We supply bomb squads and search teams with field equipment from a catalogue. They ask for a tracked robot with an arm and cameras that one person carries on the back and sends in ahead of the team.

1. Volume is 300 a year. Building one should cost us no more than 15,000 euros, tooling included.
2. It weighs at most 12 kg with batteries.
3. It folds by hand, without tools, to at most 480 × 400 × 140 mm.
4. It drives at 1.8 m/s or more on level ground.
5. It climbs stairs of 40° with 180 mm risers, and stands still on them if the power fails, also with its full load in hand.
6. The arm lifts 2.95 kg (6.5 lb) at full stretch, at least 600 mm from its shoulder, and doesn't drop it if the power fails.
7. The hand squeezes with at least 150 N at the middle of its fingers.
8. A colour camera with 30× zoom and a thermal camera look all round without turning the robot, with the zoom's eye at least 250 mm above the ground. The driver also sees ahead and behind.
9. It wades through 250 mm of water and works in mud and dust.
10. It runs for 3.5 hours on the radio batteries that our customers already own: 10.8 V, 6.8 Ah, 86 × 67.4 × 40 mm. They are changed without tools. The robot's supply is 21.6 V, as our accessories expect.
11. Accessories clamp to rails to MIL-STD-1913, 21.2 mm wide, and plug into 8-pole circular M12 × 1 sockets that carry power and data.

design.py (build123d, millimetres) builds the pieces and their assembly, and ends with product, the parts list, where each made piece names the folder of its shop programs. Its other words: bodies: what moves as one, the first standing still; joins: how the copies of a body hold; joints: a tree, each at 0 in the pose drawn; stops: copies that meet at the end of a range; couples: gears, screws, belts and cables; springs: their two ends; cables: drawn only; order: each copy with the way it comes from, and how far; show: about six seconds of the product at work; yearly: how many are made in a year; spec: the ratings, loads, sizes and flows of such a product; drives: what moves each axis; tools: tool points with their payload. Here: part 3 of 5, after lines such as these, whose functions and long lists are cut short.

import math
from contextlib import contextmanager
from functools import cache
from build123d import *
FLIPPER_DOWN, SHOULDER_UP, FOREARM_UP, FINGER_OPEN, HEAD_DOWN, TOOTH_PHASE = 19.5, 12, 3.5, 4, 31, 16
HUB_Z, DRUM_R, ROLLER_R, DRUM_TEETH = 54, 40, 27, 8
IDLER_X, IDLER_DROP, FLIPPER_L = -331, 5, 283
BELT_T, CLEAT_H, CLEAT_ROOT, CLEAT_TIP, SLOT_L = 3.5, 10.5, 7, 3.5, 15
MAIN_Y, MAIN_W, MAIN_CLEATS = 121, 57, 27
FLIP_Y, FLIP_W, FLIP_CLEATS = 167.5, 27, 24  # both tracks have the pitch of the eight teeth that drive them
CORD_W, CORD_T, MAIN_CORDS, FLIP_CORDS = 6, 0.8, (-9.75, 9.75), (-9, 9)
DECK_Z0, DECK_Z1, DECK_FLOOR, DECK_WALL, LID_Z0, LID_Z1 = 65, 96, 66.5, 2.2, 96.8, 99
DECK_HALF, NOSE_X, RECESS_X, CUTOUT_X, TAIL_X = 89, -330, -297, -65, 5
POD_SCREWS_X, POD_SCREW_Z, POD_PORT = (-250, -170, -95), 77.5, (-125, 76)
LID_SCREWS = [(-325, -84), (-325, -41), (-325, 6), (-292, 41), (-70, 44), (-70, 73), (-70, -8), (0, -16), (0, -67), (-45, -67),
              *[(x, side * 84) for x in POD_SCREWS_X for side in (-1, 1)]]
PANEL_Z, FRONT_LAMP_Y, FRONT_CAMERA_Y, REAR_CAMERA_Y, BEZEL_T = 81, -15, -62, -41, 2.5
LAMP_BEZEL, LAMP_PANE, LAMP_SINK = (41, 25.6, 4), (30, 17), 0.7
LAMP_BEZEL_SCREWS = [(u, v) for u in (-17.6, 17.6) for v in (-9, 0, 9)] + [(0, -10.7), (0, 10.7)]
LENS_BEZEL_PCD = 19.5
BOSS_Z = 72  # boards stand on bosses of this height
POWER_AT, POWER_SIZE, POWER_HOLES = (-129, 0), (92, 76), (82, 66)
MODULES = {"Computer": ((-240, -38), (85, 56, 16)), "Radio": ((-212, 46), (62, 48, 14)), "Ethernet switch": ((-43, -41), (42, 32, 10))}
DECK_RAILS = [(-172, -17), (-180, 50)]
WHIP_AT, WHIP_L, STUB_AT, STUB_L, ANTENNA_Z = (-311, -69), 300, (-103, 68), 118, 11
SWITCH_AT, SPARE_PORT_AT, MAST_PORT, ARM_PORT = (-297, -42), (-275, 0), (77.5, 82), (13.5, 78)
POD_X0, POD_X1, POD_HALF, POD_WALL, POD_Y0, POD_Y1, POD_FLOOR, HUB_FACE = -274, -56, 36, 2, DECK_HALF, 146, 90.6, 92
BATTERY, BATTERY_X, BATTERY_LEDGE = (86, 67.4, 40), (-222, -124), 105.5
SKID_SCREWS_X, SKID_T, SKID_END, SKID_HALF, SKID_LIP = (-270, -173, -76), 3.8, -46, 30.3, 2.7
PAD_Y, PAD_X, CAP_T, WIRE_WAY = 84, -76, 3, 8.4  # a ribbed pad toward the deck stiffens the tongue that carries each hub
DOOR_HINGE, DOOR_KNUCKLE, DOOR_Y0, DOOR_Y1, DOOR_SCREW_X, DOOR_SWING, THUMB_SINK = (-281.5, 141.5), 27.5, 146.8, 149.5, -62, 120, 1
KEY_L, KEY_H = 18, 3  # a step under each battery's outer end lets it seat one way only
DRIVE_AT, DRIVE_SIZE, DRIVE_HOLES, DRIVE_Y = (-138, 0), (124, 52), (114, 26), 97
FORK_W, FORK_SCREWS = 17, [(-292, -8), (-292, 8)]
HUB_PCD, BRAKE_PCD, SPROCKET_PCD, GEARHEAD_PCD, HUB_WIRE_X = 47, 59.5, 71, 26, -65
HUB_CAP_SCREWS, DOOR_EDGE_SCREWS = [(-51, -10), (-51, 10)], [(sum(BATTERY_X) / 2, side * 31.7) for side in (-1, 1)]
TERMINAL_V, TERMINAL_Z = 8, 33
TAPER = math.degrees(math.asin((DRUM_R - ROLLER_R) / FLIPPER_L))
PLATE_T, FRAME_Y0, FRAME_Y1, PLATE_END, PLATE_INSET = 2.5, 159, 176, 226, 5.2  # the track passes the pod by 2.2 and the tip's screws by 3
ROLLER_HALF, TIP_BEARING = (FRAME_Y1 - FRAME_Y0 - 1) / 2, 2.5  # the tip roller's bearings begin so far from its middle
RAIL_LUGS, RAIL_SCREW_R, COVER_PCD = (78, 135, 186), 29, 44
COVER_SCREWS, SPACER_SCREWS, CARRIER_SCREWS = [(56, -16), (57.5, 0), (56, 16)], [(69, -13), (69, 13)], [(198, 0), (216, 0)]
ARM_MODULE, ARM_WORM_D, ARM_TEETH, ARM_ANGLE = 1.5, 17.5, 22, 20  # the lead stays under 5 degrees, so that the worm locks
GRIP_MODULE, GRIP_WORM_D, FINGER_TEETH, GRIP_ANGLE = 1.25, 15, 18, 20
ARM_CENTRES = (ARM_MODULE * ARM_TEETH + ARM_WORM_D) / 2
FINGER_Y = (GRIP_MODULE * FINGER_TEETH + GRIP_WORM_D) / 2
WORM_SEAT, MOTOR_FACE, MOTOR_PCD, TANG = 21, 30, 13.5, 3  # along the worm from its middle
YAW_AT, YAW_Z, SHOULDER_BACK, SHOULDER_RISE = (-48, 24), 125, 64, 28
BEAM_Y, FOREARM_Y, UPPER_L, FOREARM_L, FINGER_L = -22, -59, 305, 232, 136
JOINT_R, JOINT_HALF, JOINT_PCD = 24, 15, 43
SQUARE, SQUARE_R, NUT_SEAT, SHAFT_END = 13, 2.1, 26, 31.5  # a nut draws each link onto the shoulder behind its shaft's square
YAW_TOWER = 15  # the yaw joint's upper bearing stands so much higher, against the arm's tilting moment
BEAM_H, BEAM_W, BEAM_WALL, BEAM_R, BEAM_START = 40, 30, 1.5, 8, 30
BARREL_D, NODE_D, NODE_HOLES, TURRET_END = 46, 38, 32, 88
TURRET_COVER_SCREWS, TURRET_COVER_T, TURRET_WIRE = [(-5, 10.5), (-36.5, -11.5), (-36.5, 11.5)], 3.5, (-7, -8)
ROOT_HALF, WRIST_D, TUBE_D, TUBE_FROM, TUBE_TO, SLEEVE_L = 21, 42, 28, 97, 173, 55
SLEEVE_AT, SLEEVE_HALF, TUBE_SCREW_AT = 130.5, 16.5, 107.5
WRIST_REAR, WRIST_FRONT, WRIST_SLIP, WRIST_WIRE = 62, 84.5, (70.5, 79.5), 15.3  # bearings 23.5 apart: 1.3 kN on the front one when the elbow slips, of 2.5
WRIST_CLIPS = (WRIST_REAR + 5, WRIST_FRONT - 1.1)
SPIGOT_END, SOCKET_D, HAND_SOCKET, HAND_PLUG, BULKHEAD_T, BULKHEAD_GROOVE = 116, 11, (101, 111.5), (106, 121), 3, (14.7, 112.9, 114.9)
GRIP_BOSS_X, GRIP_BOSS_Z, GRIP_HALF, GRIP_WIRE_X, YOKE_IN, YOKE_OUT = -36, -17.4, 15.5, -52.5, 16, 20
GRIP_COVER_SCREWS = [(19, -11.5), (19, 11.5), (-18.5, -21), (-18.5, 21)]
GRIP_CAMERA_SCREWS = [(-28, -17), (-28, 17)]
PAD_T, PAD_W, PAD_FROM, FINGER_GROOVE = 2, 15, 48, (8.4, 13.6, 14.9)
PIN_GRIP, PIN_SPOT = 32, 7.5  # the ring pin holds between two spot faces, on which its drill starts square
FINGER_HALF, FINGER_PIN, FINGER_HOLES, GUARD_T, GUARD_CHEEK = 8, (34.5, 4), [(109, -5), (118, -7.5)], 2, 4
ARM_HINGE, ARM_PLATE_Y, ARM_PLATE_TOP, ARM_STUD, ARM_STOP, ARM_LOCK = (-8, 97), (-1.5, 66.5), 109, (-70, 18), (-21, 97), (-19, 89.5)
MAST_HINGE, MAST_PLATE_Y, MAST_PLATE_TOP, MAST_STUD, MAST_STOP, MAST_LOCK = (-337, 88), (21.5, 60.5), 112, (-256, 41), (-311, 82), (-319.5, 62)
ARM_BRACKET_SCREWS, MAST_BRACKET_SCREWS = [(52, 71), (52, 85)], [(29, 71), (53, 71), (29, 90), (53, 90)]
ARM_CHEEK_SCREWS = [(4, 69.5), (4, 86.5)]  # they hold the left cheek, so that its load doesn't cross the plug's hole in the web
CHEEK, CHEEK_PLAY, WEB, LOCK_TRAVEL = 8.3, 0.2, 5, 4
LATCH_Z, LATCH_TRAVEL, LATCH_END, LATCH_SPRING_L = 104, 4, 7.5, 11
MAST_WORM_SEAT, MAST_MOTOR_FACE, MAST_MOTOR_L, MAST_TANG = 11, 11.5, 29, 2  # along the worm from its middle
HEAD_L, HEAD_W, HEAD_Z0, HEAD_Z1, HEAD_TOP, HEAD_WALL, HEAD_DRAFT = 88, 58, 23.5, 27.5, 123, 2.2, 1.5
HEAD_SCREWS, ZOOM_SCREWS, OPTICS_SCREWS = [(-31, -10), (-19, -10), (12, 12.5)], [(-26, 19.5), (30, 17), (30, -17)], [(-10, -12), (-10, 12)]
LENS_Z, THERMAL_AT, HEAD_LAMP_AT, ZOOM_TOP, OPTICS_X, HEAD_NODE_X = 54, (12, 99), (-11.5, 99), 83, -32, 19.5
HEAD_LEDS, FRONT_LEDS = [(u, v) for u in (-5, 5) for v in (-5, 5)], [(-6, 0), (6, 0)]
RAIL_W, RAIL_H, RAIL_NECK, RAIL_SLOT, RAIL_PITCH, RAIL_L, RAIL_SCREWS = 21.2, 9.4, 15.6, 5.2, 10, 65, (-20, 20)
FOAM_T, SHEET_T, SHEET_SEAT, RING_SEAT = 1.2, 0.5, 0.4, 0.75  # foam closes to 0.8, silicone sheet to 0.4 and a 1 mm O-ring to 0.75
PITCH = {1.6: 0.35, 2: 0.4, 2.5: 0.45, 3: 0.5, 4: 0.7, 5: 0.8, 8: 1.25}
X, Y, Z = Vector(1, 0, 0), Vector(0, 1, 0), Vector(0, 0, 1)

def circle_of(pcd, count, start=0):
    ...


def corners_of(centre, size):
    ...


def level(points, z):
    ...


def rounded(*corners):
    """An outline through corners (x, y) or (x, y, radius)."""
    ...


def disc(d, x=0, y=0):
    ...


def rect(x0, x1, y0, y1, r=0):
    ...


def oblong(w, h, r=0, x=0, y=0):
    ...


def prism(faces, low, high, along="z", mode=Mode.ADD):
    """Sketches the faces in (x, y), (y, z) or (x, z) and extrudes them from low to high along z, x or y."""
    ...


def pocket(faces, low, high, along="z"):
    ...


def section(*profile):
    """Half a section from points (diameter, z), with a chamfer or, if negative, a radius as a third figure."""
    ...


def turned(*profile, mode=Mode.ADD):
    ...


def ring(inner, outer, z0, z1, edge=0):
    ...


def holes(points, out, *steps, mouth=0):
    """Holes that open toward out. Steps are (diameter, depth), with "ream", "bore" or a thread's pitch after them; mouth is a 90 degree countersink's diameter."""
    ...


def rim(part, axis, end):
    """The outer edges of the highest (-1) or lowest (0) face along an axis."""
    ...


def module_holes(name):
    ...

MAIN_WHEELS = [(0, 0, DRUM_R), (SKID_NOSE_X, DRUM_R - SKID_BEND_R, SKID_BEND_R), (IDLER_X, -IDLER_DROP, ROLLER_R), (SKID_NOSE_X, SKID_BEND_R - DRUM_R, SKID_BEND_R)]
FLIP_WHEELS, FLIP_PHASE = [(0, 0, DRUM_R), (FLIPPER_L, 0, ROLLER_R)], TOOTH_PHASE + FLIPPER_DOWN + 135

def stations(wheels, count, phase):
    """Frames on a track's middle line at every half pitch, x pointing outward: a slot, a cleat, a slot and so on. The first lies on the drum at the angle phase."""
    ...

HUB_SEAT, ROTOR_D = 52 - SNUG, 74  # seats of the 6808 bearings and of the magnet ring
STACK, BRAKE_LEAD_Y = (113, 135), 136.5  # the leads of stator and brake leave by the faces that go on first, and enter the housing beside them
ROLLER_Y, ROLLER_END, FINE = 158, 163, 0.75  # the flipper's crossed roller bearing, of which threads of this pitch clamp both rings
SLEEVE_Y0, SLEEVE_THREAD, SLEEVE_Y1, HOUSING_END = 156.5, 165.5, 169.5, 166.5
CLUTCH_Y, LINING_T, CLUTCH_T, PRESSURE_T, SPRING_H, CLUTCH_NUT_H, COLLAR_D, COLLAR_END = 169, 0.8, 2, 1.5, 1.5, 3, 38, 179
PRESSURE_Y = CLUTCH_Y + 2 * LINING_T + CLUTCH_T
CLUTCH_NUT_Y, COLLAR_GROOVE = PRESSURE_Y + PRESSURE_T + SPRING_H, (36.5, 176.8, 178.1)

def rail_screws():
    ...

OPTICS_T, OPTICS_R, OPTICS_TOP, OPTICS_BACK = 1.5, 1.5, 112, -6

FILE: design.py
def make_optics_bracket():
    x, z, t, r = OPTICS_X, ZOOM_TOP, OPTICS_T, OPTICS_R
    with BuildPart() as bracket:
        prism(rounded((OPTICS_BACK, z), (OPTICS_BACK, z + t), (x + t, z + t, r), (x + t, OPTICS_TOP), (x, OPTICS_TOP), (x, z, r + t)), -23, 23, "y")
        pocket([disc(3.4, *p) for p in OPTICS_SCREWS], z, z + t)
        pocket([disc(14.4, *THERMAL_AT), disc(4, *HEAD_LAMP_AT)], x, x + t, "x")
    return bracket.part

# ======================================================================== bought parts

@cache
def make_screw(standard, d, length):
    with BuildPart() as screw:
        shank = [(0, -length), (d, -length, 0.12 * d)]
        key = {1.6: 1.5, 2: 1.5, 3: 2.5, 4: 3}.get(d) if standard == "ISO4762" else {2: 1.3, 3: 2, 4: 2.5, 5: 3}.get(d)
        if standard == "ISO4762":
            head = {1.6: 3, 2: 3.8, 3: 5.5, 4: 7}[d]
            turned(*shank, (d, 0), (head, 0), (head, d, 0.08 * d), (0, d))
            top, deep = d, 0.55 * d
        elif standard == "ISO10642":
            turned(*shank, (d, -0.62 * d), (2.24 * d, 0), (0, 0))
            top, deep = 0, 0.44 * d
        elif standard == "ISO7380":
            top, deep = 0.55 * d, 0.35 * d
            turned(*shank, (d, 0), (1.9 * d, 0), (1.9 * d, 0.08 * d), (1.72 * d, 0.25 * d), (0.8 * d, top), (0, top))
        elif standard == "ISO4026":
            turned(*shank, (d, 0), (0, 0))
            top, deep, key = 0, 0.39 * length, d / 2
        elif standard == "TAPPING":
            turned((0, -length), (0.4, -length), (d, 0.8 * d - length), (d, 0), (4.2, 0), (4.2, 1.83, 0.7), (0, 1.83))
            top, deep, key = 1.83, 0.9, 1.4
        else:
            turned(*shank, (d, 0), (0, 0))
            prism(hexagon(7), 0, 2.8)
            key = 0
        if key:
            pocket(hexagon(key), top - deep, top)
    return screw.part


def hexagon(across):
    return rounded(*circle_of(across / math.cos(math.radians(30)), 6))


def make_nut(d, across, height):
    with BuildPart() as nut:
        prism(hexagon(across) - disc(d), 0, height)
    return nut.part


def make_washer(inner, outer, height, edge=0):
    with BuildPart() as washer:
        ring(inner, outer, 0, height, edge)
    return washer.part


def make_dowel(d, length):
    return make_washer(0, d, length, 0.1 * d)


def make_inner_ring(bore, outside, width):
    return make_washer(bore, bore + 0.32 * (outside - bore), width, 0.2)


def make_outer_ring(bore, outside, width):
    with BuildPart() as outer:
        inside = bore + 0.32 * (outside - bore) + 0.5
        turned((inside, 0), (outside, 0, 0.3), (outside, width, 0.3), (inside, width))
    return outer.part


def make_lip_seal(shaft, outside, width, twin=False):
    with BuildPart() as seal:
        h = outside - shaft
        second = [(shaft + 0.16 * h, 0.5 * width), (shaft, 0.3 * width)] * twin
        turned((shaft + 0.3 * h, 0), (outside, 0, 0.3), (outside, width, 0.2), (shaft + 0.75 * h, width), (shaft + 0.7 * h, 0.3 * width), (shaft + 0.45 * h, 0.35 * width),
               (shaft + 0.3 * h, 0.9 * width), (shaft, 0.72 * width), *second)
    return seal.part


def make_disc_spring(outside, inside, t, fitted):
    with BuildPart() as spring:  # drawn as fitted, with its two bearing flats
        turned((outside - 4, 0), (outside, 0), (outside, t), (inside + 4, fitted), (inside, fitted), (inside, fitted - t))
    return spring.part


def make_circlip(groove, t, back, lug, wide, gap, hole):
    inner, across = groove / 2, (gap + wide) / 2
    with BuildPart() as clip:  # DIN 471
        with BuildSketch() as flat:
            add([disc(groove + 1.6 * back, 0, 0.2 * back), *[oblong(wide, inner + lug, 0, side * across, -1.1 * inner - lug / 2) for side in (-1, 1)]])
            Circle(inner + lug, mode=Mode.INTERSECT)
            add([disc(groove), rect(-gap / 2, gap / 2, -inner - 2 * lug, 0)], mode=Mode.SUBTRACT)
            fillet(flat.vertices(), 0.15 * back)
            add([disc(hole, side * across, -math.sqrt((inner + lug - hole) ** 2 - across**2)) for side in (-1, 1)], mode=Mode.SUBTRACT)
        extrude(amount=t)
    return clip.part


def make_o_ring(bore, cord):
    with BuildPart() as seal:
        Torus((bore + cord) / 2, cord / 2)
    return seal.part


def make_grommet(cable, hole, length):
    with BuildPart() as grommet:
        turned((cable, -length), (hole + 0.2, -length, 0.5), (hole + 0.2, 0), (hole + 3, 0), (hole + 3, 1.5, -0.6), (cable, 1.5, -0.6))
    return grommet.part


def make_bush():
    with BuildPart() as bush:
        turned((10, 0), (15, 0), (15, 1), (12.06, 1), (12.06, 3.5, 0.2), (10, 3.5))
    return bush.part


def make_thumb_screw(d, length, head, high=3):
    with BuildPart() as screw:
        turned((0, -length), (d, -length, 0.5), (d, 0), (head, 0), (head, high, 0.2 * high), (0, high))
        pocket([disc(head / 6, *p) for p in circle_of(1.07 * head, 10)], 0, high)
        pocket(oblong(0.7 * head, 1.2), 0.6 * high, high)
    return screw.part


def make_ball_stud():
    with BuildPart() as stud:
        turned((0, -7), (4, -7, 0.5), (4, 0), (0, 0))
        prism(hexagon(8), 0, 1.5)
        ring(0, 4, 1.5, 4)
        with Locations((0, 0, 6.5)):
            Sphere(4)
    return stud.part


def make_ring_pin():
    with BuildPart() as pin:  # its sprung ball is drawn as a bead all round
        ball = -PIN_GRIP - 0.8
        turned((0, ball - 3.2), (4.9, ball - 3.2, 0.8), (4.9, ball - 0.7), (5.6, ball), (4.9, ball + 0.7), (4.9, 0), (7, 0), (7, 8, 0.5), (0, 8))
        with Locations((0, -11, 6)):
            Torus(11, 0.6)
    return pin.part


def make_stator():
    low, high = STACK
    with BuildPart() as stator:  # its bore is as long as its stack, and the windings stand out at both ends
        turned((40.04, low), (47, low), (47, low - 2.3, 0.5), (62, low - 2.3, 0.8), (62, low), (66, low), (66, high), (62, high), (62, high + 1.2, 0.8), (47, high + 1.2, 0.5), (47, high), (40.04, high))
        pocket([Rot(0, 0, 15 * k + 7.5) * rect(26, 34, -0.8, 0.8) for k in range(24)], low - 3, high + 2)
    return stator.part


def make_magnet_ring():
    with BuildPart() as magnets:
        ring(70.6, ROTOR_D - 0.04, STACK[0] - 2, STACK[1], 0.3)
        prism([Rot(0, 0, 360 * k / 22) * rect(33.4, 35.6, -4, 4) for k in range(22)], *STACK)
    return magnets.part


def make_brake():
    with BuildPart() as brake:  # coil, springs and armature, and beyond the disc the counter plate
        turned((40.04, STACK[1]), (43.5, STACK[1]), (43.5, 136.6), (64, 136.6, 0.4), (64, 144.6), (45, 144.6), (45, 146), (55.5, 146), (55.5, 147.5), (43.5, 147.5), (43.5, 148), (40.04, 148))
        pocket(rect(-23.5, 0, -2.5, 2.5), STACK[1], BRAKE_LEAD_Y + 2)  # the coil's lead leaves here
    return brake.part


def make_brake_disc():
    with BuildPart() as lining:
        ring(45.5, 66, 144.7, 145.9)
        pocket([disc(3.1, *p) for p in circle_of(BRAKE_PCD, 12)], 144.7, 145.9)
    return lining.part


def make_flipper_gearmotor():
    with BuildPart() as case:
        turned((0, 76.5), (32, 76.5, 0.8), (32, 91), (28, 91), (28, 93), (32, 93), (32, 142, 0.3), (8.1, 142), (8.1, 132), (0, 132))
        holes(level(circle_of(GEARHEAD_PCD, 4, 45), 142), Z, (3, 6))
    return case.part


def make_flipper_gearmotor_shaft():
    with BuildPart() as shaft:
        ring(0, 8, 132, 158, 0.3)
        pocket([oblong(12, 4, 0, 0, y) for y in (-5, 5)], 149, 158)
    return shaft.part


def make_gearmotor(length):
    with BuildPart() as case:  # 22 mm, its face at z = 0 and its shaft toward -z
        turned((6.1, 0), (22, 0, 0.3), (22, length - 27), (21, length - 27), (21, length - 26), (22, length - 26), (22, length, 0.8), (0, length), (0, 6), (6.1, 6))
        holes(level(circle_of(MOTOR_PCD, 3), 0), -Z, (2, 5.5))
    return case.part


def make_gearmotor_shaft():
    with BuildPart() as shaft:
        ring(0, 6, -9, 6, 0.3)
        pocket([oblong(10, 3, 0, 0, side * (TANG + 3) / 2) for side in (-1, 1)], -9, -3.5)
    return shaft.part


def make_mast_gearmotor():
    with BuildPart() as case:
        turned((3.1, 0), (12.97, 0, 0.3), (12.97, MAST_MOTOR_L, 0.4), (0, MAST_MOTOR_L), (0, 4), (3.1, 4))
    return case.part


def make_mast_gearmotor_shaft():
    with BuildPart() as shaft:
        ring(0, 2.98, -3.5, 4, 0.2)
        pocket([oblong(4, 1, 0, 0, side * (MAST_TANG + 1) / 2) for side in (-1, 1)], -3.5, -0.3)
    return shaft.part


def make_encoder_reader():
    with BuildPart() as reader:
        prism(rect(9.6, 14.5, -5, 5, 1), 0, 3)
    return reader.part


def make_arc_reader(inner, outer):
    with BuildPart() as reader:
        prism((disc(outer) - disc(inner)) & rect(0, outer, -4.5, 4.5), 0, 2.8)
    return reader.part


def make_wrist_slip_ring():
    with BuildPart() as stator:
        ring(24.2, 33.95, *WRIST_SLIP, 0.3)
    return stator.part


def make_wrist_slip_ring_rotor():
    with BuildPart() as rotor:
        ring(17.04, 24, *WRIST_SLIP, 0.3)
    return rotor.part


def plug_key():
    return disc(7) & rect(-4, 2.8, -4, 4)


def make_hand_socket():
    with BuildPart() as socket:
        ring(0, SOCKET_D - 0.05, *HAND_SOCKET, 0.3)
        pocket(plug_key(), HAND_PLUG[0] - 0.3, HAND_SOCKET[1])
    return socket.part


def make_hand_plug():
    with BuildPart() as plug:
        ring(0, SOCKET_D - 0.05, HAND_SOCKET[1] + 0.3, HAND_PLUG[1], 0.3)
        prism(plug_key(), HAND_PLUG[0], HAND_SOCKET[1] + 0.3)
    return plug.part


def make_video_encoder(length, width):
    with BuildPart() as module:
        prism(oblong(length, width, 1), 0, 5)
    return module.part


def make_pan_slip_ring():
    with BuildPart() as stator:
        turned((0, -17), (12.5, -17, 0.4), (12.5, 0, 0.3), (5.1, 0), (5.1, -12), (0, -12))
    return stator.part


def make_pan_slip_ring_rotor():
    with BuildPart() as rotor:
        ring(0, 5, -12, 40.5, 0.3)
    return rotor.part


def make_battery():
    with BuildPart() as battery:  # military radio battery
        prism(oblong(*BATTERY[:2], 7), 0, BATTERY[2])
        chamfer(rim(battery, Axis.Z, -1), 1)
        pocket([rect(-BATTERY[0], KEY_L + 7 - BATTERY[0] / 2, *across) for across in ((-40, -27), (27, 40))], 0, KEY_H)
        prism([disc(7, side * TERMINAL_V, TERMINAL_Z) for side in (-1, 1)], BATTERY[0] / 2, BATTERY[0] / 2 + 0.3, "x")
    return battery.part


def make_battery_pad():
    with BuildPart() as pad:  # squeezed to 1.3
        prism(oblong(20, 50, 3), 0, 1.9)
    return pad.part


def make_battery_tab():
    with BuildPart() as tab:  # stuck on by its inner end; the other lifts the battery out
        prism(rect(-48, -12, -9, 9, 3), 0, 0.5)
    return tab.part


def make_contact_block():
    with BuildPart() as block:
        prism(oblong(9, 30, 1), 0, 44)
        reach = (BATTERY_X[1] - BATTERY_X[0] - BATTERY[0]) / 2 - 0.3  # its pins are drawn pressed back
        prism([disc(5, side * TERMINAL_V, BATTERY_LEDGE + TERMINAL_Z - DRIVE_Y - 1.6) for side in (-1, 1)], -reach, reach, "x")
    return block.part


def make_module(name):
    length, width, height = MODULES[name][1]
    with BuildPart() as module:
        prism(oblong(length, width, 3), 0, 1.6)
        prism(oblong(length - 16, width - 4, 2), 1.6, height)
        pocket([oblong(length - 16, 2, 0, 0, y) for y in range(-int(width / 2) + 8, int(width / 2) - 6, 5)], height - 3, height)
        pocket([disc(3.2, *p) for p in corners_of((0, 0), (length - 8, width - 8))[::3]], 0, 1.6)
    return module.part


def make_camera_module(flange):
    with BuildPart() as camera:
        turned((0, -17), (10, -17, 0.3), *([(10, -1.5), (12.8, -1.5), (12.8, 0)] if flange else [(10, 0)]), (7.5, 0), (4, -1.2), (0, -0.8))
    return camera.part


def make_pane(face):
    with BuildPart() as pane:
        prism(face, 0, 1.5)
    return pane.part


def make_lamp():
    with BuildPart() as lamp:
        turned((0, 0), (4, 0), (9, 4.5), (9, 5.3), (4, 5.3), (3, 3.5), (0, 4))
    return lamp.part


def make_zoom_camera():
    with BuildPart() as camera:
        prism(rect(-33, 40, -23, 23, 2), HEAD_Z1, ZOOM_TOP)
        pocket(rect(-4, 4, 17.5, 24), HEAD_Z1, ZOOM_TOP)
        prism([disc(4.5, HEAD_NODE_X, side * NODE_HOLES / 2) for side in (-1, 1)], ZOOM_TOP, ZOOM_TOP + 2)
        add(Plane((-33, 0, LENS_Z), z_dir=-X) * Solid.revolve(Plane.XZ * section((0, -3), (36, -3), (36, 7), (33, 7), (27, 3), (20, 3), (17, 1.5), (10, 3), (0, 3.6)), 360, Axis.Z))
        holes(level(ZOOM_SCREWS, HEAD_Z1), -Z, (3, 5))
        holes(level(OPTICS_SCREWS, ZOOM_TOP), Z, (3, 5.5))
        holes([(HEAD_NODE_X, side * NODE_HOLES / 2, ZOOM_TOP + 2) for side in (-1, 1)], Z, (2, 5))
    return camera.part


def make_thermal_core():
    with BuildPart() as core:
        prism(oblong(20, 20, 2), -11, 0)
        turned((0, 0), (14, 0), (14, 8), (10, 8), (9, 7), (0, 7.5))
    return core.part


def make_socket(length):
    with BuildPart() as socket:  # M12 x 1 circular
        turned((0, -length), (12, -length, 0.6), (12, 0), (13, 0), (13, 9, 0.4), (8.2, 9), (8.2, 3), (0, 3))
        prism(hexagon(14) - disc(9), 0, 3)
    return socket.part


def make_plug(long):
    with BuildPart() as plug:
        tail = [(15, 20, 0.8), (12.5, 20), (12.5, 23), (14, 23), (14, 25), (12, 26), (10.5, 46, 2), (0, 46)] if long else [(15, 13, 0.8), (11, 13), (11, 19, 2), (0, 19)]
        turned((0, 3), (8.2, 3), (8.2, 9), (13, 9), (13, 3.5), (15, 3.5, 0.4), *tail)
    return plug.part


def make_dust_cap():
    with BuildPart() as cap:
        turned((0, 9), (12.6, 9), (12.6, 3.5), (16, 3.5), (16, 8), (18, 8), (18, 11.5, -2), (0, 11.5))
    return cap.part


def make_gland():
    with BuildPart() as gland:
        turned((4.2, -4), (8, -4, 0.5), (8, 3), (10, 3), (10, 12, -2), (4.2, 12))
        prism(hexagon(10) - disc(6), 0, 3)
    return gland.part


def make_power_button():
    with BuildPart() as button:
        turned((0, -16), (12, -16, 0.6), (12, 0), (16, 0), (16, 2, 0.8), (10, 2), (10, 3.2, -1), (0, 3.2))
    return button.part


def make_antenna_base():
    with BuildPart() as base:
        turned((0, -10), (8, -10, 0.7), (8, 0), (17, 0), (17, 4, 1), (0, 4))
        prism(rounded((-7, 4), (6, 4), (6, ANTENNA_Z + 6, 5), (-7, ANTENNA_Z + 6, 1)), -7, 7, "y")
        pocket(rect(-4, 7, ANTENNA_Z - 4, ANTENNA_Z + 7), -4.05, 4.05, "y")
        prism(disc(3, 0, ANTENNA_Z), -7.5, 7.5, "y")
    return base.part


def antenna(*rod):
    with BuildPart() as whip:
        coils = [c for k in range(9) for c in ((9.5, 18 + 2.4 * k), (12, 19.2 + 2.4 * k))]
        turned((0, 8), (8, 8), (8, 10), (12, 10), (12, 17), *coils, (9.5, 39.6), (12.5, 39.6), (12.5, 47), *rod)
        prism(rounded((-4, -4, 3.99), (4, -4, 3.99), (4, 9), (-4, 9)) - disc(3.05), -4, 4, "y")
    return whip.part


def make_whip_antenna():
    return antenna((8, 50), (8, 105), (11.5, 110), (11.5, WHIP_L, -3), (0, WHIP_L))


def make_stub_antenna():
    return antenna((10, 47), (10, 55), (13, 55), (13, STUB_L - 12), (14.5, STUB_L - 12), (14.5, STUB_L, -2), (0, STUB_L))


# ======================================================================== placing

PLACES, BODIES, ORDER, BENCH = {}, {"chassis": []}, [], []
JOINS, JOINTS, COUPLES, DRIVES, STOPS, SPRINGS, FOLLOWERS, CABLES = ([] for _ in range(8))
SCREWS = {"Cap screw": "ISO4762", "Countersunk screw": "ISO10642", "Button screw": "ISO7380", "Set screw": "ISO4026", "Jack screw": "ISO4017", "Tapping screw": "TAPPING"}
BEARINGS = {"688": (8, 16, 5), "6800": (10, 19, 5), "6801": (12, 21, 5), "6803": (17, 26, 5), "6901": (12, 24, 6), "6903": (17, 30, 7), "689": (9, 17, 4), "6808": (40, 52, 7),
            "686": (6, 13, 3.5), "7900": (10, 22, 6), "4005": (40, 51, 5)}
FLIP = Rot(180, 0, 0)


def spot(frame, *point):
    return [round(v, 3) for v in (frame * Pos(*point)).position]


def heading(frame, way=Z):
    return [round(v, 6) for v in (frame * Pos(way)).position - frame.position]


def facing(frame, point, out, across=None):
    return frame * Plane(point, x_dir=across, z_dir=out).location


def up(z):
    return Pos(0, 0, z)


def copy(name, body, place):
    PLACES.setdefault(name, []).append(place)
    label = f"{name}-{len(PLACES[name])}"
    BODIES.setdefault(body, []).append(label)
    return label


def put(labels, frame, way=Z, travel=40, **more):
    steps = BENCH[-1] if BENCH else ORDER
    steps.append({"put": labels, "from": heading(frame, way), "travel": travel, **more} if steps and "in_place" not in more else {"put": labels, **more})


def fit(name, body, place, way=Z, travel=40, **joins):
    """Puts one copy in its place from the side way of its own frame, and joins it: glue="Drum-1"."""
    label = copy(name, body, place)
    put([label], place, way, travel)
    JOINS.extend([label, other, kind] for kind, other in joins.items())
    return label


def screw(kind, d, length, body, frame, points, out=Z):
    name = f"{kind} M{d}x{length}"
    labels = [copy(name, body, facing(frame, point, out)) for point in points]
    put(labels, frame, out, length + 4)
    return labels[0]


def bearing(size, place, way, inner, outer, travel=30):
    """inner and outer: the body of each ring, and the copy that it is pressed on or in."""
    # Shafts are made to k5 and drawn at their nominal size
    rings = [copy(f"Bearing {size} {name}", body, place) for name, (body, *_) in (("inner ring", inner), ("outer ring", outer))]
    put(rings, place, way, travel)
    JOINS.extend([ring, other, "press"] for ring, (_, *others) in zip(rings, (inner, outer)) for other in others)
    return rings


def unit(name, place, fixed, moving, way=Z, travel=80, parts=("", " shaft")):
    """A bought unit's fixed and moving part."""
    labels = [copy(name + part, body, place) for part, body in zip(parts, (fixed, moving))]
    put(labels, place, way, travel)
    return labels


@contextmanager
def aside(name):
    BENCH.append([])
    yield ["@" + name]
    ORDER.append({"group": name, "steps": BENCH.pop()})


def joint(name, on, frame, way=Z, kind="hinge", moves=None, **more):
    JOINTS.append({"name": name, "type": kind, "on": on, "moves": moves or name, "at": spot(frame, 0, 0, 0), "axis": heading(frame, way), **more})


def drive(name, by, rated, peak, speed, **more):
    DRIVES.append({"joint": name, "by": by, "rated": rated, "peak": peak, "speed": speed, **more})


def lowest(frame, wheels, count, phase):
    tips = [station * Pos(BELT_T / 2 + CLEAT_H, side * (CLEAT_TIP / 2 - 0.8)) * Pos(-1, 0) for station in stations(wheels, count, phase)[1::2] for side in (-1, 1)]
    return min((frame * tip).position.Z for tip in tips) - 1


def standing():
    low, high = 0, FLIPPER_DOWN
    for _ in range(30):
        pitch = (low + high) / 2
        side = facing(Rot(0, -pitch, 0), (0, 0, HUB_Z), -Y, X)
        front, rear = lowest(side, MAIN_WHEELS, MAIN_CLEATS, TOOTH_PHASE), lowest(side * Rot(0, 0, -FLIPPER_DOWN), FLIP_WHEELS, FLIP_CLEATS, FLIP_PHASE)
        low, high = (pitch, high) if rear < front else (low, pitch)
    return up(-front) * Rot(0, -pitch, 0)


CHASSIS = standing()


# ======================================================================== deck, hubs, pods and flippers

def fit_deck():
    c, body = CHASSIS, "chassis"
    tub = fit("Deck tub", body, c)
    fit("Power board", body, c * Pos(*POWER_AT, BOSS_Z))
    screw("Cap screw", 3, 5, body, c, level(corners_of(POWER_AT, POWER_HOLES), BOSS_Z + 1.6))
    for name, (centre, _) in MODULES.items():
        fit(name, body, c * Pos(*centre, BOSS_Z))
        screw("Cap screw", 3, 5, body, c, level(module_holes(name), BOSS_Z + 1.6))
    panel = facing(c, (NOSE_X, FRONT_LAMP_Y, PANEL_Z), -X, Y)
    lamps = fit("Front lamp board", body, panel * up(-7), glue=tub)
    for u, v in FRONT_LEDS:
        fit("Lamp", body, panel * Pos(u, v, -6), solder=lamps)
    fit("Lamp gasket", body, panel)
    panel = panel * up(SHEET_SEAT)
    with aside("lamp bezel") as group:
        fit("Lamp pane", body, panel, -Z, glue=fit("Lamp bezel", body, panel))
    put(group, panel)
    screw("Cap screw", 1.6, 5, body, panel, level(LAMP_BEZEL_SCREWS, BEZEL_T - LAMP_SINK))
    for end, x, y, out in (("front", NOSE_X, FRONT_CAMERA_Y, -X), ("rear", TAIL_X, REAR_CAMERA_Y, X)):
        panel = facing(c, (x, y, PANEL_Z), out, Y)
        fit("Drive camera", body, panel, glue=tub)
        fit("Lens gasket", body, panel)
        panel = panel * up(SHEET_SEAT)
        with aside(f"{end} bezel") as group:
            fit("Lens pane", body, panel, -Z, glue=fit("Lens bezel", body, panel))
        put(group, panel)
        screw("Cap screw", 1.6, 5, body, panel, level(circle_of(LENS_BEZEL_PCD, 8, 22.5), BEZEL_T))
    for s in (-1, 1):
        fit("Port grommet", body, facing(c, (POD_PORT[0], s * (DECK_HALF - DECK_WALL), POD_PORT[1]), Y * -s), Z, 10, press=tub)
    return tub


def fit_lid():
    c, body = CHASSIS, "chassis"
    with aside("lid") as group:
        fit("Deck lid", body, c)
        for x, y in DECK_RAILS:
            fit("Rail", body, c * Pos(x, y, LID_Z1))
            screw("Cap screw", 3, 10, body, c, [(x + u, y, LID_Z1 + RAIL_H - 6) for u in RAIL_SCREWS])
            for u in RAIL_SCREWS:
                fit("Nut M3", body, c * Pos(x + u, y, LID_Z0) * FLIP)
        for name, at in (("Power button", SWITCH_AT), ("Payload socket", SPARE_PORT_AT)):
            socket = fit(name, body, c * Pos(*at, LID_Z1))
            fit("Nut M12x1", body, c * Pos(*at, LID_Z0) * FLIP)
        fit("Dust cap", body, c * Pos(*SPARE_PORT_AT, LID_Z1), press=socket)
        for name, at, turn in (("Whip antenna", WHIP_AT, 0), ("Stub antenna", STUB_AT, 180)):
            foot = c * Pos(*at, LID_Z1) * Rot(0, 0, turn)
            pair = [copy(name + " base", body, foot), copy(name, name.lower(), foot * up(ANTENNA_Z))]
            put(pair, foot)
            fit("Nut M8", body, c * Pos(*at, LID_Z0) * FLIP)
            joint(name.lower(), body, foot * up(ANTENNA_Z), Y, range=[0, 90], holds_by=pair, after={"shoulder": 150, "elbow": 120})
    fit("Deck gasket", body, c * up(DECK_Z1))
    fit("Screw O-ring", body, c * Pos(*MAST_STUD, LID_Z0 - RING_SEAT / 2))
    put(group, c)
    screw("Countersunk screw", 3, 8, body, c, level(LID_SCREWS, LID_Z1))


def fit_hub(side, s, frame):
    """The drive motor and its brake lie round the fixed housing and the flipper's gearmotor inside it."""
    fixed, turning, flipper = "chassis", f"{side} drive", f"{side} flipper"
    rotor, arm = frame * Rot(0, 0, -s * TOOTH_PHASE), frame * Rot(0, 0, s * FLIPPER_DOWN)
    with aside(f"{side} drum cap") as drum_cap:
        cap = fit("Drum cap", turning, rotor)
        fit("Hub seal", turning, frame * up(102) * FLIP, press=cap)
        fit("Drum O-ring", turning, frame * up(97 + RING_SEAT / 2))
    with aside(f"{side} drum") as drum_group:
        drum = fit("Drum", turning, rotor)
        outer = bearing("6808", frame * up(148), -Z, [fixed], [turning, drum], 65)
        for point in circle_of(BRAKE_PCD, 3):
            fit("Brake pin", turning, rotor * Pos(*point, 144.8), Z, 20, press=drum)
        magnets = fit("Drive rotor", turning, rotor, -Z, 50, glue=drum)
        fit("Drum seal", turning, frame * up(156), press=drum)
    with aside(f"{side} flipper hub") as hub_group:
        hub = fit("Flipper hub", flipper, arm)
        fit("Flipper encoder ring", flipper, frame * up(CLUTCH_Y - 4), -Z, glue=hub)
    with aside(f"{side} flipper sleeve") as sleeve_group:
        rollers = bearing("4005", frame * up(ROLLER_Y), Z, [fixed], [flipper, fit("Flipper sleeve", flipper, arm)])
        fit("Sleeve O-ring", flipper, arm * up(SLEEVE_THREAD - 0.75), Z, 10)
    with aside(f"{side} hub") as group:
        housing = fit("Hub housing", fixed, frame)
        gearmotor = [copy("Flipper gearmotor", fixed, frame), copy("Flipper gearmotor shaft", flipper, arm)]
        put(gearmotor, frame, -Z, 90)
        screw("Countersunk screw", 3, 8, fixed, frame, level(circle_of(GEARHEAD_PCD, 4, 45), 145.5))
        fit("Hub sleeve", fixed, frame * up(97), Z, 75, press=housing)
        put(drum_cap, frame, Z, 80)
        bearing("6808", frame * up(103), Z, [fixed, housing], [turning, cap], 70)
        fit("Stator spacer", fixed, frame * up(STACK[0] - 3), Z, 60, glue=housing)
        stator = fit("Drive stator", fixed, frame, Z, 65, glue=housing)
        brake = [copy("Track brake", fixed, frame), copy("Track brake disc", turning, rotor)]
        put(brake, frame)
        JOINS.append([brake[0], housing, "glue"])
        put(drum_group, frame, Z, 80)
        JOINS.append([outer[0], housing, "press"])
        fit("Hub spacer", fixed, frame * up(155))
        put(sleeve_group, frame)
        JOINS.append([rollers[0], housing, "press"])
        fit("Hub nut", fixed, frame)
        fit("Flipper encoder", fixed, frame * up(CLUTCH_Y - 8), glue=housing)
        put(hub_group, frame)
        sprocket = fit("Sprocket", turning, rotor)
        screw("Cap screw", 3, 16, turning, rotor, level(circle_of(SPROCKET_PCD, 4), 171))
        fit("Friction ring", flipper, arm * up(CLUTCH_Y))
        fit("Clutch shaft", flipper, arm)
        fit("Friction ring", flipper, arm * up(PRESSURE_Y - LINING_T))
        fit("Pressure ring", flipper, arm * up(PRESSURE_Y))
        fit("Flipper clutch spring", flipper, arm * up(CLUTCH_NUT_Y) * FLIP, -Z)
        fit("Clutch nut", flipper, arm * up(CLUTCH_NUT_Y))
        fit("Flipper O-ring", flipper, arm * up(sum(COLLAR_GROOVE[1:]) / 2), Z, 10)
    joint(turning, fixed, frame, Z * s)
    joint(flipper, fixed, frame, Z * s)
    drive(turning, [stator, magnets], 2.6, 4.5, 2900, brake=True)
    drive(flipper, gearmotor, 6, 9, 42)
    return group, drum, sprocket


def fit_idler(side, s, frame):
    body, at = f"{side} idler", frame * Pos(IDLER_X, s * IDLER_DROP, MAIN_Y)
    with aside(body) as group:
        fork = fit("Idler fork", "chassis", at)
        first = bearing("6800", at * up(3.5), Z, [body], ["chassis", fork])
        axle = fit("Idler axle", body, at, -Z, 50)
        JOINS.append([first[0], axle, "press"])
        bearing("6800", at * up(-8.5), -Z, [body, axle], ["chassis", fork])
        for end in (at, at * FLIP):
            wheel = fit("Idler wheel", body, end * up(FORK_W / 2))
            fit("Idler cap", body, end * up(25))
            screw("Button screw", 5, 10, body, end, [(0, 0, 28.5)])
        screw("Jack screw", 4, 10, "chassis", at, [(POD_X0 - IDLER_X - 2.8, 0, 0)], X)
    joint(body, "chassis", at, Z * s)
    return group, at, wheel


def fit_door(side, s, frame):
    body = f"{side} door"
    with aside(body) as group:
        door = fit("Battery door", body, frame)
        for x in BATTERY_X:
            fit("Battery pad", body, frame * Pos(x, 0, DOOR_Y0) * FLIP, glue=door)
    put(group, frame)
    for way in (Y, -Y):
        fit("Door pin", body, facing(frame, Vector(DOOR_HINGE[0], 0, DOOR_HINGE[1]) + way * 19.5, way), press=door)
    undone = {}
    for k, (piece, m, length, point) in enumerate([("Thumb screw", 4, 10, (DOOR_SCREW_X, 0, DOOR_Y1 - THUMB_SINK)), *[("Door screw", 3, 8, p) for p in level(DOOR_EDGE_SCREWS, DOOR_Y1)]], 1):
        name, head = f"{body} screw {k}", frame * Pos(*point)
        undone[name] = 360 * math.ceil((length + 0.5) / PITCH[m])
        fit(piece, name, head, Z, length + 4)
        joint(name, "chassis", head, Z, "screw", pitch=PITCH[m], range=[0, undone[name]], comes_out=True)
    joint(body, "chassis", frame * Pos(DOOR_HINGE[0], 0, DOOR_HINGE[1]), -Y, range=[0, DOOR_SWING], after=undone, holds_by="hand")


def fit_track(name, body, place, cords):
    bands = [copy(f"{name} cord", body, place * up(at)) for at in cords]
    put(bands, place, in_place="wound")
    track = copy(name, body, place)
    put([track], place, in_place="wound")
    JOINS.extend([track, cord, "overmould"] for cord in bands)
    return track


def fit_flipper(side, s, frame, sprocket):
    body, tip = f"{side} flipper", f"{side} tip roller"
    arm = frame * Rot(0, 0, s * FLIPPER_DOWN)
    axis, outside, inside = arm * Pos(FLIPPER_L, 0, FLIP_Y), FRAME_Y1 + PLATE_T, FRAME_Y0 - PLATE_T
    with aside(tip) as roller_group:
        roller = fit("Tip roller", tip, axis)
        first = bearing("688", axis * up(TIP_BEARING), Z, [body], [tip, roller])
        axle = fit("Tip axle", body, axis, -Z)
        JOINS.append([first[0], axle, "press"])
        bearing("688", axis * up(-TIP_BEARING - 5), -Z, [body, axle], [tip, roller])
    with aside(body) as group:
        fit("Inner plate", body, arm * up(inside))
        fit("Flipper spacer", body, arm)
        for turn in (Rot(0, 0, -TAPER), Rot(0, 0, TAPER) * FLIP):
            fit("Flipper rail", body, arm * up(FLIP_Y) * turn, Y)
        screw("Countersunk screw", 3, 10, body, arm, level(rail_screws() + COVER_SCREWS[::2] + SPACER_SCREWS, inside), -Z)
        fit("Outer plate", body, arm * up(FRAME_Y1))
        screw("Countersunk screw", 3, 10, body, arm, level(rail_screws() + SPACER_SCREWS, outside))
        fit("Tip carrier", body, arm, X)
        put(roller_group, arm, X, 70)
        for z, out in ((outside, Z), (inside, -Z)):
            screw("Button screw", 3, 8, body, arm, level(CARRIER_SCREWS, z), out)
            screw("Button screw", 4, 8, body, arm, [(FLIPPER_L, 0, z)], out)
    put(group, arm)
    fit("Hub cover", body, arm * up(outside))
    screw("Countersunk screw", 3, 10, body, arm, level(circle_of(COVER_PCD, 4, 45) + COVER_SCREWS, outside + PLATE_T))
    track = fit_track("Flipper track", body, facing(CHASSIS, (0, s * FLIP_Y, HUB_Z), -Y, X) * Rot(0, 0, -FLIPPER_DOWN), FLIP_CORDS)
    joint(tip, body, axis, Z * s)
    COUPLES.append({"follows": tip, "drive": f"{side} drive", "between": [roller, sprocket], "belt": track})

def fit_side(side, s):
    frame, body = facing(CHASSIS, (0, 0, HUB_Z), Y * s, X), "chassis"
    hub, drum, sprocket = fit_hub(side, s, frame)
    idler, at, wheel = fit_idler(side, s, frame)
    with aside(f"{side} pod") as group:
        fit(f"{side.title()} pod", body, frame)
        fit("Hub O-ring", body, frame * up(HUB_FACE - RING_SEAT / 2))
        put(hub, frame)
        fit("Hub gasket", body, frame * up(PAD_Y - SHEET_T), -Z)
        fit("Hub cap", body, frame, -Z)
        screw("Countersunk screw", 3, 16, body, frame, level(circle_of(HUB_PCD, 4, 45), PAD_Y - CAP_T), -Z)
        screw("Countersunk screw", 3, 10, body, frame, level(HUB_CAP_SCREWS, PAD_Y - CAP_T), -Z)
        put(idler, frame, -X, 60)
        screw("Cap screw", 4, 25, body, at, [(x - IDLER_X, v, FORK_W / 2) for x, v in FORK_SCREWS])
    fit("Port O-ring", body, frame * Pos(POD_PORT[0], -s * (POD_PORT[1] - HUB_Z), POD_Y0 - 0.575))
    for x in POD_SCREWS_X:
        fit("Screw O-ring", body, frame * Pos(x, -s * (POD_SCREW_Z - HUB_Z), POD_Y0 - RING_SEAT / 2))
    put(group, frame)
    screw("Cap screw", 4, 8, body, frame, [(x, -s * (POD_SCREW_Z - HUB_Z), POD_FLOOR) for x in POD_SCREWS_X])
    drive_board = fit("Drive board", body, frame * Pos(*DRIVE_AT, DRIVE_Y), Z, 60)
    screw("Cap screw", 3, 5, body, frame, level(corners_of(DRIVE_AT, DRIVE_HOLES), DRIVE_Y + 1.6))
    fit("Contact block", body, frame * Pos(sum(BATTERY_X) / 2, 0, DRIVE_Y + 1.6), Z, 60, solder=drive_board)
    for x, turn in zip(BATTERY_X, (0, 180)):
        bay = frame * Pos(x, 0, BATTERY_LEDGE) * Rot(0, 0, turn)
        fit("Battery tab", body, bay * up(BATTERY[2]), glue=fit("Battery", body, bay, Z, 50))
    fit("Door gasket", body, frame * up(POD_Y1), glue=f"{side.title()} pod-1")
    fit_door(side, s, frame)
    for way in (Y, -Y):
        skid = facing(frame, way * POD_HALF + Z * MAIN_Y, way, X)
        fit("Skid", body, skid)
        screw("Countersunk screw", 3, 8, body, skid, [(x, 0, SKID_T) for x in SKID_SCREWS_X])
    track = fit_track("Main track", body, facing(CHASSIS, (0, s * MAIN_Y, HUB_Z), -Y, X), MAIN_CORDS)
    COUPLES.append({"follows": f"{side} idler", "drive": f"{side} drive", "between": [wheel, drum], "belt": track})
    fit_flipper(side, s, frame, sprocket)


# ======================================================================== folding plates, arm and mast

def fit_latch_spring(name, stud):
    at = facing(CHASSIS, (*stud, LATCH_Z), Y, X)
    spring = fit("Latch spring", f"{name} plate", at * up(LATCH_END), -Z, 50)
    SPRINGS.append({"copy": spring, "from": [f"{name} latch", spot(at, 0, 0, LATCH_END)], "to": [f"{name} plate", spot(at, 0, 0, LATCH_END + LATCH_SPRING_L)]})


def fit_latch(name, plate, stud, top):
    """A sprung slide whose fork catches the stud under its head."""
    body, at = f"{name} plate", facing(CHASSIS, (*stud, LATCH_Z), Y, X)
    slide = fit("Latch slide", f"{name} latch", at, -Z, 29)
    pin = fit("Latch pin", body, CHASSIS * Pos(stud[0], stud[1] - 13, LID_Z1 + (top - LID_Z1 - 10) / 2), Z, 12, press=plate)
    joint(f"{name} latch", body, at, Z, "slide", range=[0, LATCH_TRAVEL])
    STOPS.extend({"joint": f"{name} latch", "at": end, "between": [slide, pin]} for end in (0, LATCH_TRAVEL))
    return slide


def fit_bracket(name, ys, stop, lock, against=None):
    """The lock screw enters the folded plate and carries what hangs on it. against: what keeps the screw from coming out."""
    head, turns = facing(CHASSIS, (lock[0], ys[1] + CHEEK_PLAY + CHEEK, lock[1]), Y), 360 / PITCH[5]
    with aside(f"{name} bracket") as group:
        bracket = fit(f"{name.title()} bracket", "chassis", CHASSIS)
        for y, side in zip(ys, (-Y, Y)):
            pin = fit("Stop pin", "chassis", facing(CHASSIS, Vector(stop[0], y, stop[1]) - side * 7.5, side), press=bracket)
        lock_screw = fit("Lock screw", f"{name} lock", head, Z, 16)
    end = (PAD_Y - (ys[1] + CHEEK_PLAY + CHEEK) - 3 if against else 12) * turns
    joint(f"{name} lock", "chassis", head, Z, "screw", pitch=PITCH[5], range=[0, end], **({} if against else {"comes_out": True}))
    STOPS.extend({"joint": f"{name} lock", "at": at, "between": [lock_screw, other]} for at, other in ((0, bracket), (end, against)) if other)
    return group, pin


def fit_hinge_pins(body, plate, hinge, ys):
    for y, side in zip(ys, (-Y, Y)):
        fit("Hinge pin", body, facing(CHASSIS, Vector(hinge[0], y, hinge[1]) - side * 11.5, side), Z, 21, press=plate)


def fit_port(plug, at):
    fit(plug, "chassis", at, press=fit("Payload socket", "chassis", at))


def fold(name, hinge, way, swing, latch, stop, after):
    freed = {f"{name} latch": LATCH_TRAVEL, f"{name} lock": 360 * LOCK_TRAVEL / PITCH[5]}
    joint(f"{name} fold", "chassis", CHASSIS * Pos(hinge[0], 0, hinge[1]), way, moves=f"{name} plate", range=[0, swing], after=freed | after, holds_by=latch, lifted=True)
    STOPS.append({"joint": f"{name} fold", "at": swing, "between": stop})


def fit_worm(name, at, body, housing, motor, piece="Arm worm", module=ARM_MODULE):
    """A worm between two angular-contact bearings, of which the far one is in its seat already, and its gearmotor. at: the worm's frame."""
    turning = f"{name} worm"
    with aside(turning) as worm_group:  # the near bearing is pressed on at the bench, where an anvil backs the worm
        worm = fit(piece, turning, at)
        near = bearing("7900", at * up(WORM_SEAT - 6), Z, [turning, worm], [body])
    put(worm_group, at, Z, 110, lead=math.pi * module, at=spot(at, 0, 0, 0))
    JOINS.append([near[1], housing, "press"])
    with aside(f"{name} motor") as group:
        fit("Motor mount", body, at)
        pair = unit(motor, at * up(MOTOR_FACE), body, turning)
        screw("Countersunk screw", 2, 8, body, at, level(circle_of(MOTOR_PCD, 3), MOTOR_FACE - 3.5), -Z)
    put(group, at, Z, 80)
    joint(turning, body, at)
    return worm, pair


def fit_arm_joint(name, frame, square, piece, body, held, motor, sense):
    """A worm gear in grease, with a cone clutch. The housing belongs to body, the shaft to held; sense is 1 where the housing moves."""
    worm_at = facing(frame, (0, -ARM_CENTRES, 0), X, Y)
    kind, upper, top = ("Yaw", "6901", frame * up(-YAW_TOWER)) if name == "yaw" else ("Joint", "6801", frame)
    with aside(f"{name} shaft") as shaft_group:
        shaft = fit(f"{kind} shaft", held, square)
        wheel = fit("Arm wheel", held, frame * Rot(0, 0, -90), -Z)
        fit("Key washer", held, square * up(-6.5), -Z)
        fit("Arm clutch spring", held, frame * up(-6.5) * FLIP)
        fit("Ring nut", held, frame * up(-11.95), -Z)
    with aside(f"{name} cover") as cover_group:
        cover = fit(f"{kind} cover", body, frame)
        bearing(upper, top * up(-17.5), Z, [held, shaft], [body, cover])
        fit("Joint encoder", body, top * up(-19) * Rot(0, 0, 90) * FLIP, glue=cover)
    with aside(f"{name} joint") as group:
        housing = fit(piece, body, frame)
        bearing("6803", frame * up(7), -Z, [held, shaft], [body, housing])
        far = bearing("7900", worm_at * up(-WORM_SEAT), Z, [f"{name} worm"], [body, housing], 120)
        put(shaft_group, frame, -Z, 60)  # an anvil backs the inner ring through the seal's empty seat
        fit("Joint seal", body, frame * up(12), press=housing)  # on a sleeve that keeps its lip off the square
        worm, pair = fit_worm(name, worm_at, body, housing, motor)
        JOINS.append([far[0], worm, "glue"])
        put(cover_group, frame, -Z)
        fit("Joint encoder ring", held, top * up(-21.2), -Z, glue=shaft)
        fit(f"{kind} cap", body, frame, -Z)
        screw("Cap screw", 2, 12, body, frame, level(circle_of(JOINT_PCD, 4, 45), -21), -Z)
    COUPLES.append({"follows": f"{name} worm", "drive": name, "ratio": sense * ARM_TEETH, "between": [worm, wheel]})
    return group, housing, pair, shaft


def fit_node(body, seat, cap, housing):
    fit("Node board", body, seat * up(-2.5))
    screw("Cap screw", 2, 5, body, seat, level(circle_of(NODE_HOLES, 2), -1.5))
    fit(cap, body, seat, press=housing)


def fit_gripper(g):
    body, worm_at = "gripper", facing(g, (0, 0, 0), -X, Y) * Rot(0, 0, FINGER_TEETH * FINGER_OPEN)
    fingers = [("upper finger", "Upper finger gear", g * Pos(0, -FINGER_Y) * FLIP * Rot(0, 0, FINGER_OPEN)), ("lower finger", "Lower finger gear", g * Pos(0, FINGER_Y) * Rot(0, 0, FINGER_OPEN))]
    with aside("gripper cover") as cover_group:
        cover = fit("Gripper cover", body, g)
        for side in (-1, 1):
            fit("Finger bush", body, g * Pos(0, side * FINGER_Y, -12) * FLIP, -Z, press=cover)
    with aside("gripper camera") as camera_group:
        housing = fit("Gripper camera housing", body, g)
        fit("Gripper camera", body, facing(g, (-11, 0, 22), X), glue=housing)
        fit("Gripper video encoder", body, g * Pos(-43, 0, 22), -Z, glue=housing)
    gears, sealed = [], []
    for finger, piece, at in fingers:
        with aside(piece) as gear_group:
            gears.append(fit(piece, finger, at))
            for end in (at, at * FLIP):
                fit("Finger O-ring", finger, end * up(sum(FINGER_GROOVE[1:]) / 2), Z, 10)
        sealed.append(gear_group)
    with aside("gripper") as group:
        housing = fit("Gripper housing", body, g)
        for side in (-1, 1):
            fit("Finger bush", body, g * Pos(0, side * FINGER_Y, 12), -Z, press=housing)
        far = bearing("7900", worm_at * up(-WORM_SEAT), Z, ["grip worm"], [body, housing], 100)
        for gear_group in sealed:
            put(gear_group, g, -Z, 45)
        worm, pair = fit_worm("grip", worm_at, body, housing, "Short gearmotor", "Grip worm", GRIP_MODULE)
        JOINS.append([far[0], worm, "glue"])
        put(cover_group, g, -Z)
        screw("Countersunk screw", 2, 6, body, g, level(GRIP_COVER_SCREWS, -GRIP_HALF), -Z)
        fit_node(body, GRIPPER_NODE, "Barrel cap", housing)
        put(camera_group, g)
        screw("Cap screw", 3, 10, body, g, level(GRIP_CAMERA_SCREWS, 21.5))
        for finger, _, at in fingers:
            jaw = fit("Finger", finger, at, X, 40)
            fit("Finger pad", finger, at, Z, 30, glue=jaw)
            if finger == "upper finger":
                fit("Finger guard", finger, at)
                screw("Button screw", 3, 20, finger, at, [(*FINGER_HOLES[0], -FINGER_HALF)], -Z)
                fit("Ring pin", finger, at * Pos(*FINGER_PIN, -PIN_GRIP / 2) * Rot(0, 180, 0), Z, 46, snap=jaw)
            for end in (at, at * FLIP):
                fit("Finger washer", finger, end * up(YOKE_OUT - 1))
                screw("Button screw", 3, 8, finger, end, [(0, 0, YOKE_OUT - 0.2)])
    joint("grip", body, fingers[1][2], moves="lower finger", range=[-FINGER_OPEN, 60 - FINGER_OPEN])
    joint("upper finger", body, fingers[0][2], range=[-FINGER_OPEN, 60 - FINGER_OPEN])
    COUPLES.append({"follows": "grip worm", "drive": "grip", "ratio": FINGER_TEETH, "between": [worm, gears[1]]})
    COUPLES.append({"follows": "upper finger", "drive": "grip worm", "ratio": 1 / FINGER_TEETH, "between": [gears[0], worm]})
    drive("grip", pair, 15, 24, 30)  # for both fingers together: 175 N at the middle of each at the peak, where the node limits the current
    return group, housing


def fit_forearm(root):
    w, fixed, turning = root * Rot(0, 90, 0), "forearm", "gripper"
    gripper, gripper_housing = fit_gripper(root * Pos(FOREARM_L, 0))
    with aside("wrist nose") as nose_group:
        nose = fit("Wrist nose", fixed, w)
        fit("Joint seal", fixed, w * up(91.5), press=nose)
        front = bearing("6903", w * up(WRIST_FRONT), -Z, [turning], [fixed, nose])
        spindle = fit("Wrist spindle", turning, w, Z, 50)
        JOINS.append([front[0], spindle, "press"])
        fit("Circlip 17", turning, w * up(WRIST_FRONT - 1) * Rot(0, 0, -90), -Z, snap=spindle)  # its gap lies over the leads
        slip = unit("Wrist slip ring", w, fixed, turning, -Z, 25, ("", " rotor"))
        fit("Wrist encoder ring", turning, w * up(WRIST_SLIP[0] - 2.2), -Z, glue=spindle)
        fit("Wrist encoder", fixed, w * up(WRIST_SLIP[0] - 2.8) * Rot(0, 0, 45), -Z, glue=slip[0])
        fit("Circlip 17", turning, w * up(WRIST_CLIPS[0]), -Z, snap=spindle)
        rear = bearing("6803", w * up(WRIST_REAR), -Z, [turning, spindle], [fixed])
        fit("Hand socket", turning, w, glue=spindle)
        clutch = fit("Wrist clutch ring", turning, w * up(62), -Z, press=spindle)
        fit("Wrist coupling", turning, w, -Z, press=clutch)
    with aside("wrist") as wrist_group:
        housing = fit("Wrist housing", fixed, w)
        pair = unit("Wrist gearmotor", w * up(58) * FLIP, fixed, turning)
        screw("Countersunk screw", 2, 8, fixed, w, level(circle_of(MOTOR_PCD, 3), 61.5))
        put(nose_group, w)
        JOINS.extend([[slip[0], housing, "glue"], [slip[1], spindle, "glue"], [rear[1], housing, "press"]])
    with aside("hand bulkhead") as bulkhead_group:
        bulkhead = fit("Hand bulkhead", turning, w)
        fit("Hand plug", turning, w, glue=bulkhead)
        fit("Hand O-ring", turning, w * up(sum(BULKHEAD_GROOVE[1:]) / 2), -Z, 12)
    with aside("hand") as hand:
        tube = fit("Forearm tube", turning, w)
        fit("Rail sleeve", turning, root * Pos(SLEEVE_AT, 0) * Rot(90, 0, 0), X, 90, glue=tube)
        put(bulkhead_group, w, -Z)
        put(gripper, w)
        JOINS.extend([piece, tube, "glue"] for piece in (bulkhead, gripper_housing))
    with aside("forearm") as group:
        piece = fit("Forearm root", fixed, root)
        put(wrist_group, w)
        put(hand, w)
        for side in (-1, 1):
            screw("Countersunk screw", 3, 8, turning, w, [(side * SLEEVE_HALF, 0, TUBE_SCREW_AT)], X * side)
        port = facing(root, (7, BARREL_D / 2, 1), Y, X)
        fit("Dust cap", fixed, port, press=fit("Payload socket", fixed, port))
    joint("wrist", fixed, w, moves=turning)
    drive("wrist", pair, 2, 3, 90)  # 8 mNm x 590 at 49%; backward, 2 N m don't overcome the motor's own drag
    return group, piece


YAW = facing(CHASSIS, (*YAW_AT, YAW_Z), -Z, X)
SHOULDER_SQUARE = facing(CHASSIS, (YAW_AT[0] + SHOULDER_BACK, BEAM_Y, YAW_Z + SHOULDER_RISE), Y, -X)
SHOULDER = SHOULDER_SQUARE * Rot(0, 0, SHOULDER_UP)
ELBOW = SHOULDER * Pos(UPPER_L, 0) * Rot(0, 180, 0)
ELBOW_SQUARE = ELBOW * Rot(0, 0, SHOULDER_UP + FOREARM_UP)
ROOT = ELBOW_SQUARE * up(BEAM_Y - FOREARM_Y) * FLIP
GRIPPER = ROOT * Pos(FOREARM_L, 0)
TURRET_NODE = facing(YAW, (SHOULDER_BACK, -BEAM_H, -SHOULDER_RISE), -Y, X)
FOREARM_NODE = facing(ROOT, (0, 0, -ROOT_HALF), -Z, -Y)
GRIPPER_NODE = facing(GRIPPER, (GRIP_BOSS_X, 0, GRIP_BOSS_Z), -Z, -Y)


def fit_arm():
    yaw, turret, yaw_motor, yaw_shaft = fit_arm_joint("yaw", YAW, YAW, "Turret", "turret", "arm plate", "Short gearmotor", 1)
    shoulder, shoulder_housing, shoulder_motor, _ = fit_arm_joint("shoulder", SHOULDER, SHOULDER_SQUARE, "Joint housing", "upper arm", "turret", "Long gearmotor", 1)
    elbow, elbow_housing, elbow_motor, _ = fit_arm_joint("elbow", ELBOW, ELBOW_SQUARE, "Joint housing", "upper arm", "forearm", "Long gearmotor", -1)
    forearm, forearm_root = fit_forearm(ROOT)
    with aside("upper arm") as upper_arm:
        beam = fit("Upper arm", "upper arm", SHOULDER * Pos(0, -BEAM_H / 2))
        put(shoulder, SHOULDER, -X, 80)
        put(elbow, ELBOW, -X, 80)
        JOINS.extend([beam, housing, "glue"] for housing in (shoulder_housing, elbow_housing))
        put(forearm, ELBOW)
        fit("Shaft nut", "forearm", ELBOW_SQUARE * up(NUT_SEAT))
        fit_node("forearm", FOREARM_NODE, "Elbow cap", forearm_root)
    bracket_group, stop = fit_bracket("arm", ARM_PLATE_Y, ARM_STOP, ARM_LOCK, "Right pod-1")
    with aside("arm") as group:
        plate = fit("Arm plate", "arm plate", CHASSIS)
        fit_latch_spring("arm", ARM_STUD)
        put(bracket_group, CHASSIS, -Z)
        fit_hinge_pins("arm plate", plate, ARM_HINGE, ARM_PLATE_Y)
        put(yaw, YAW, -Z)
        fit("Shaft nut", "arm plate", YAW * up(NUT_SEAT))
        fit("Arm grommet", "arm plate", YAW * up(SHAFT_END), Z, 12, press=yaw_shaft)
        end = facing(YAW, (TURRET_END, 0, 0), X, Y)
        fit("Turret cover", "turret", end)
        screw("Countersunk screw", 2, 8, "turret", end, level(TURRET_COVER_SCREWS, TURRET_COVER_T))
        put(upper_arm, SHOULDER, -Z)
        fit("Shaft nut", "turret", SHOULDER_SQUARE * up(NUT_SEAT), Z, 70)
        fit_node("turret", TURRET_NODE, "Barrel cap", turret)
    joint("yaw", "arm plate", YAW, moves="turret", range=[-170, 170])
    joint("shoulder", "turret", SHOULDER, moves="upper arm", range=[-SHOULDER_UP, 195 - SHOULDER_UP])
    joint("elbow", "upper arm", ELBOW, moves="forearm", range=[-20, 330])
    drive("yaw", yaw_motor, 10, 16, 19)
    drive("shoulder", shoulder_motor, 31, 35, 19)  # the node limits the current at the peak, just under the clutch's slip
    drive("elbow", elbow_motor, 31, 35, 19)
    stud = fit("Latch stud", "chassis", CHASSIS * Pos(*ARM_STUD, LID_Z1))
    put(group, CHASSIS, Z, 120)
    screw("Countersunk screw", 4, 10, "chassis", CHASSIS, [(CUTOUT_X + WEB, *p) for p in ARM_BRACKET_SCREWS], X)
    screw("Cap screw", 4, 10, "chassis", CHASSIS, [(CUTOUT_X + WEB, *p) for p in ARM_CHEEK_SCREWS], X)
    fit_port("Arm plug", facing(CHASSIS, (CUTOUT_X, *ARM_PORT), X, Y))
    slide = fit_latch("arm", plate, ARM_STUD, ARM_PLATE_TOP)
    fold("arm", ARM_HINGE, Y, 180, [slide, stud], [plate, stop], {"shoulder": 180 - SHOULDER_UP, "elbow": -19.5, "wrist": 180, "grip": -FINGER_OPEN})
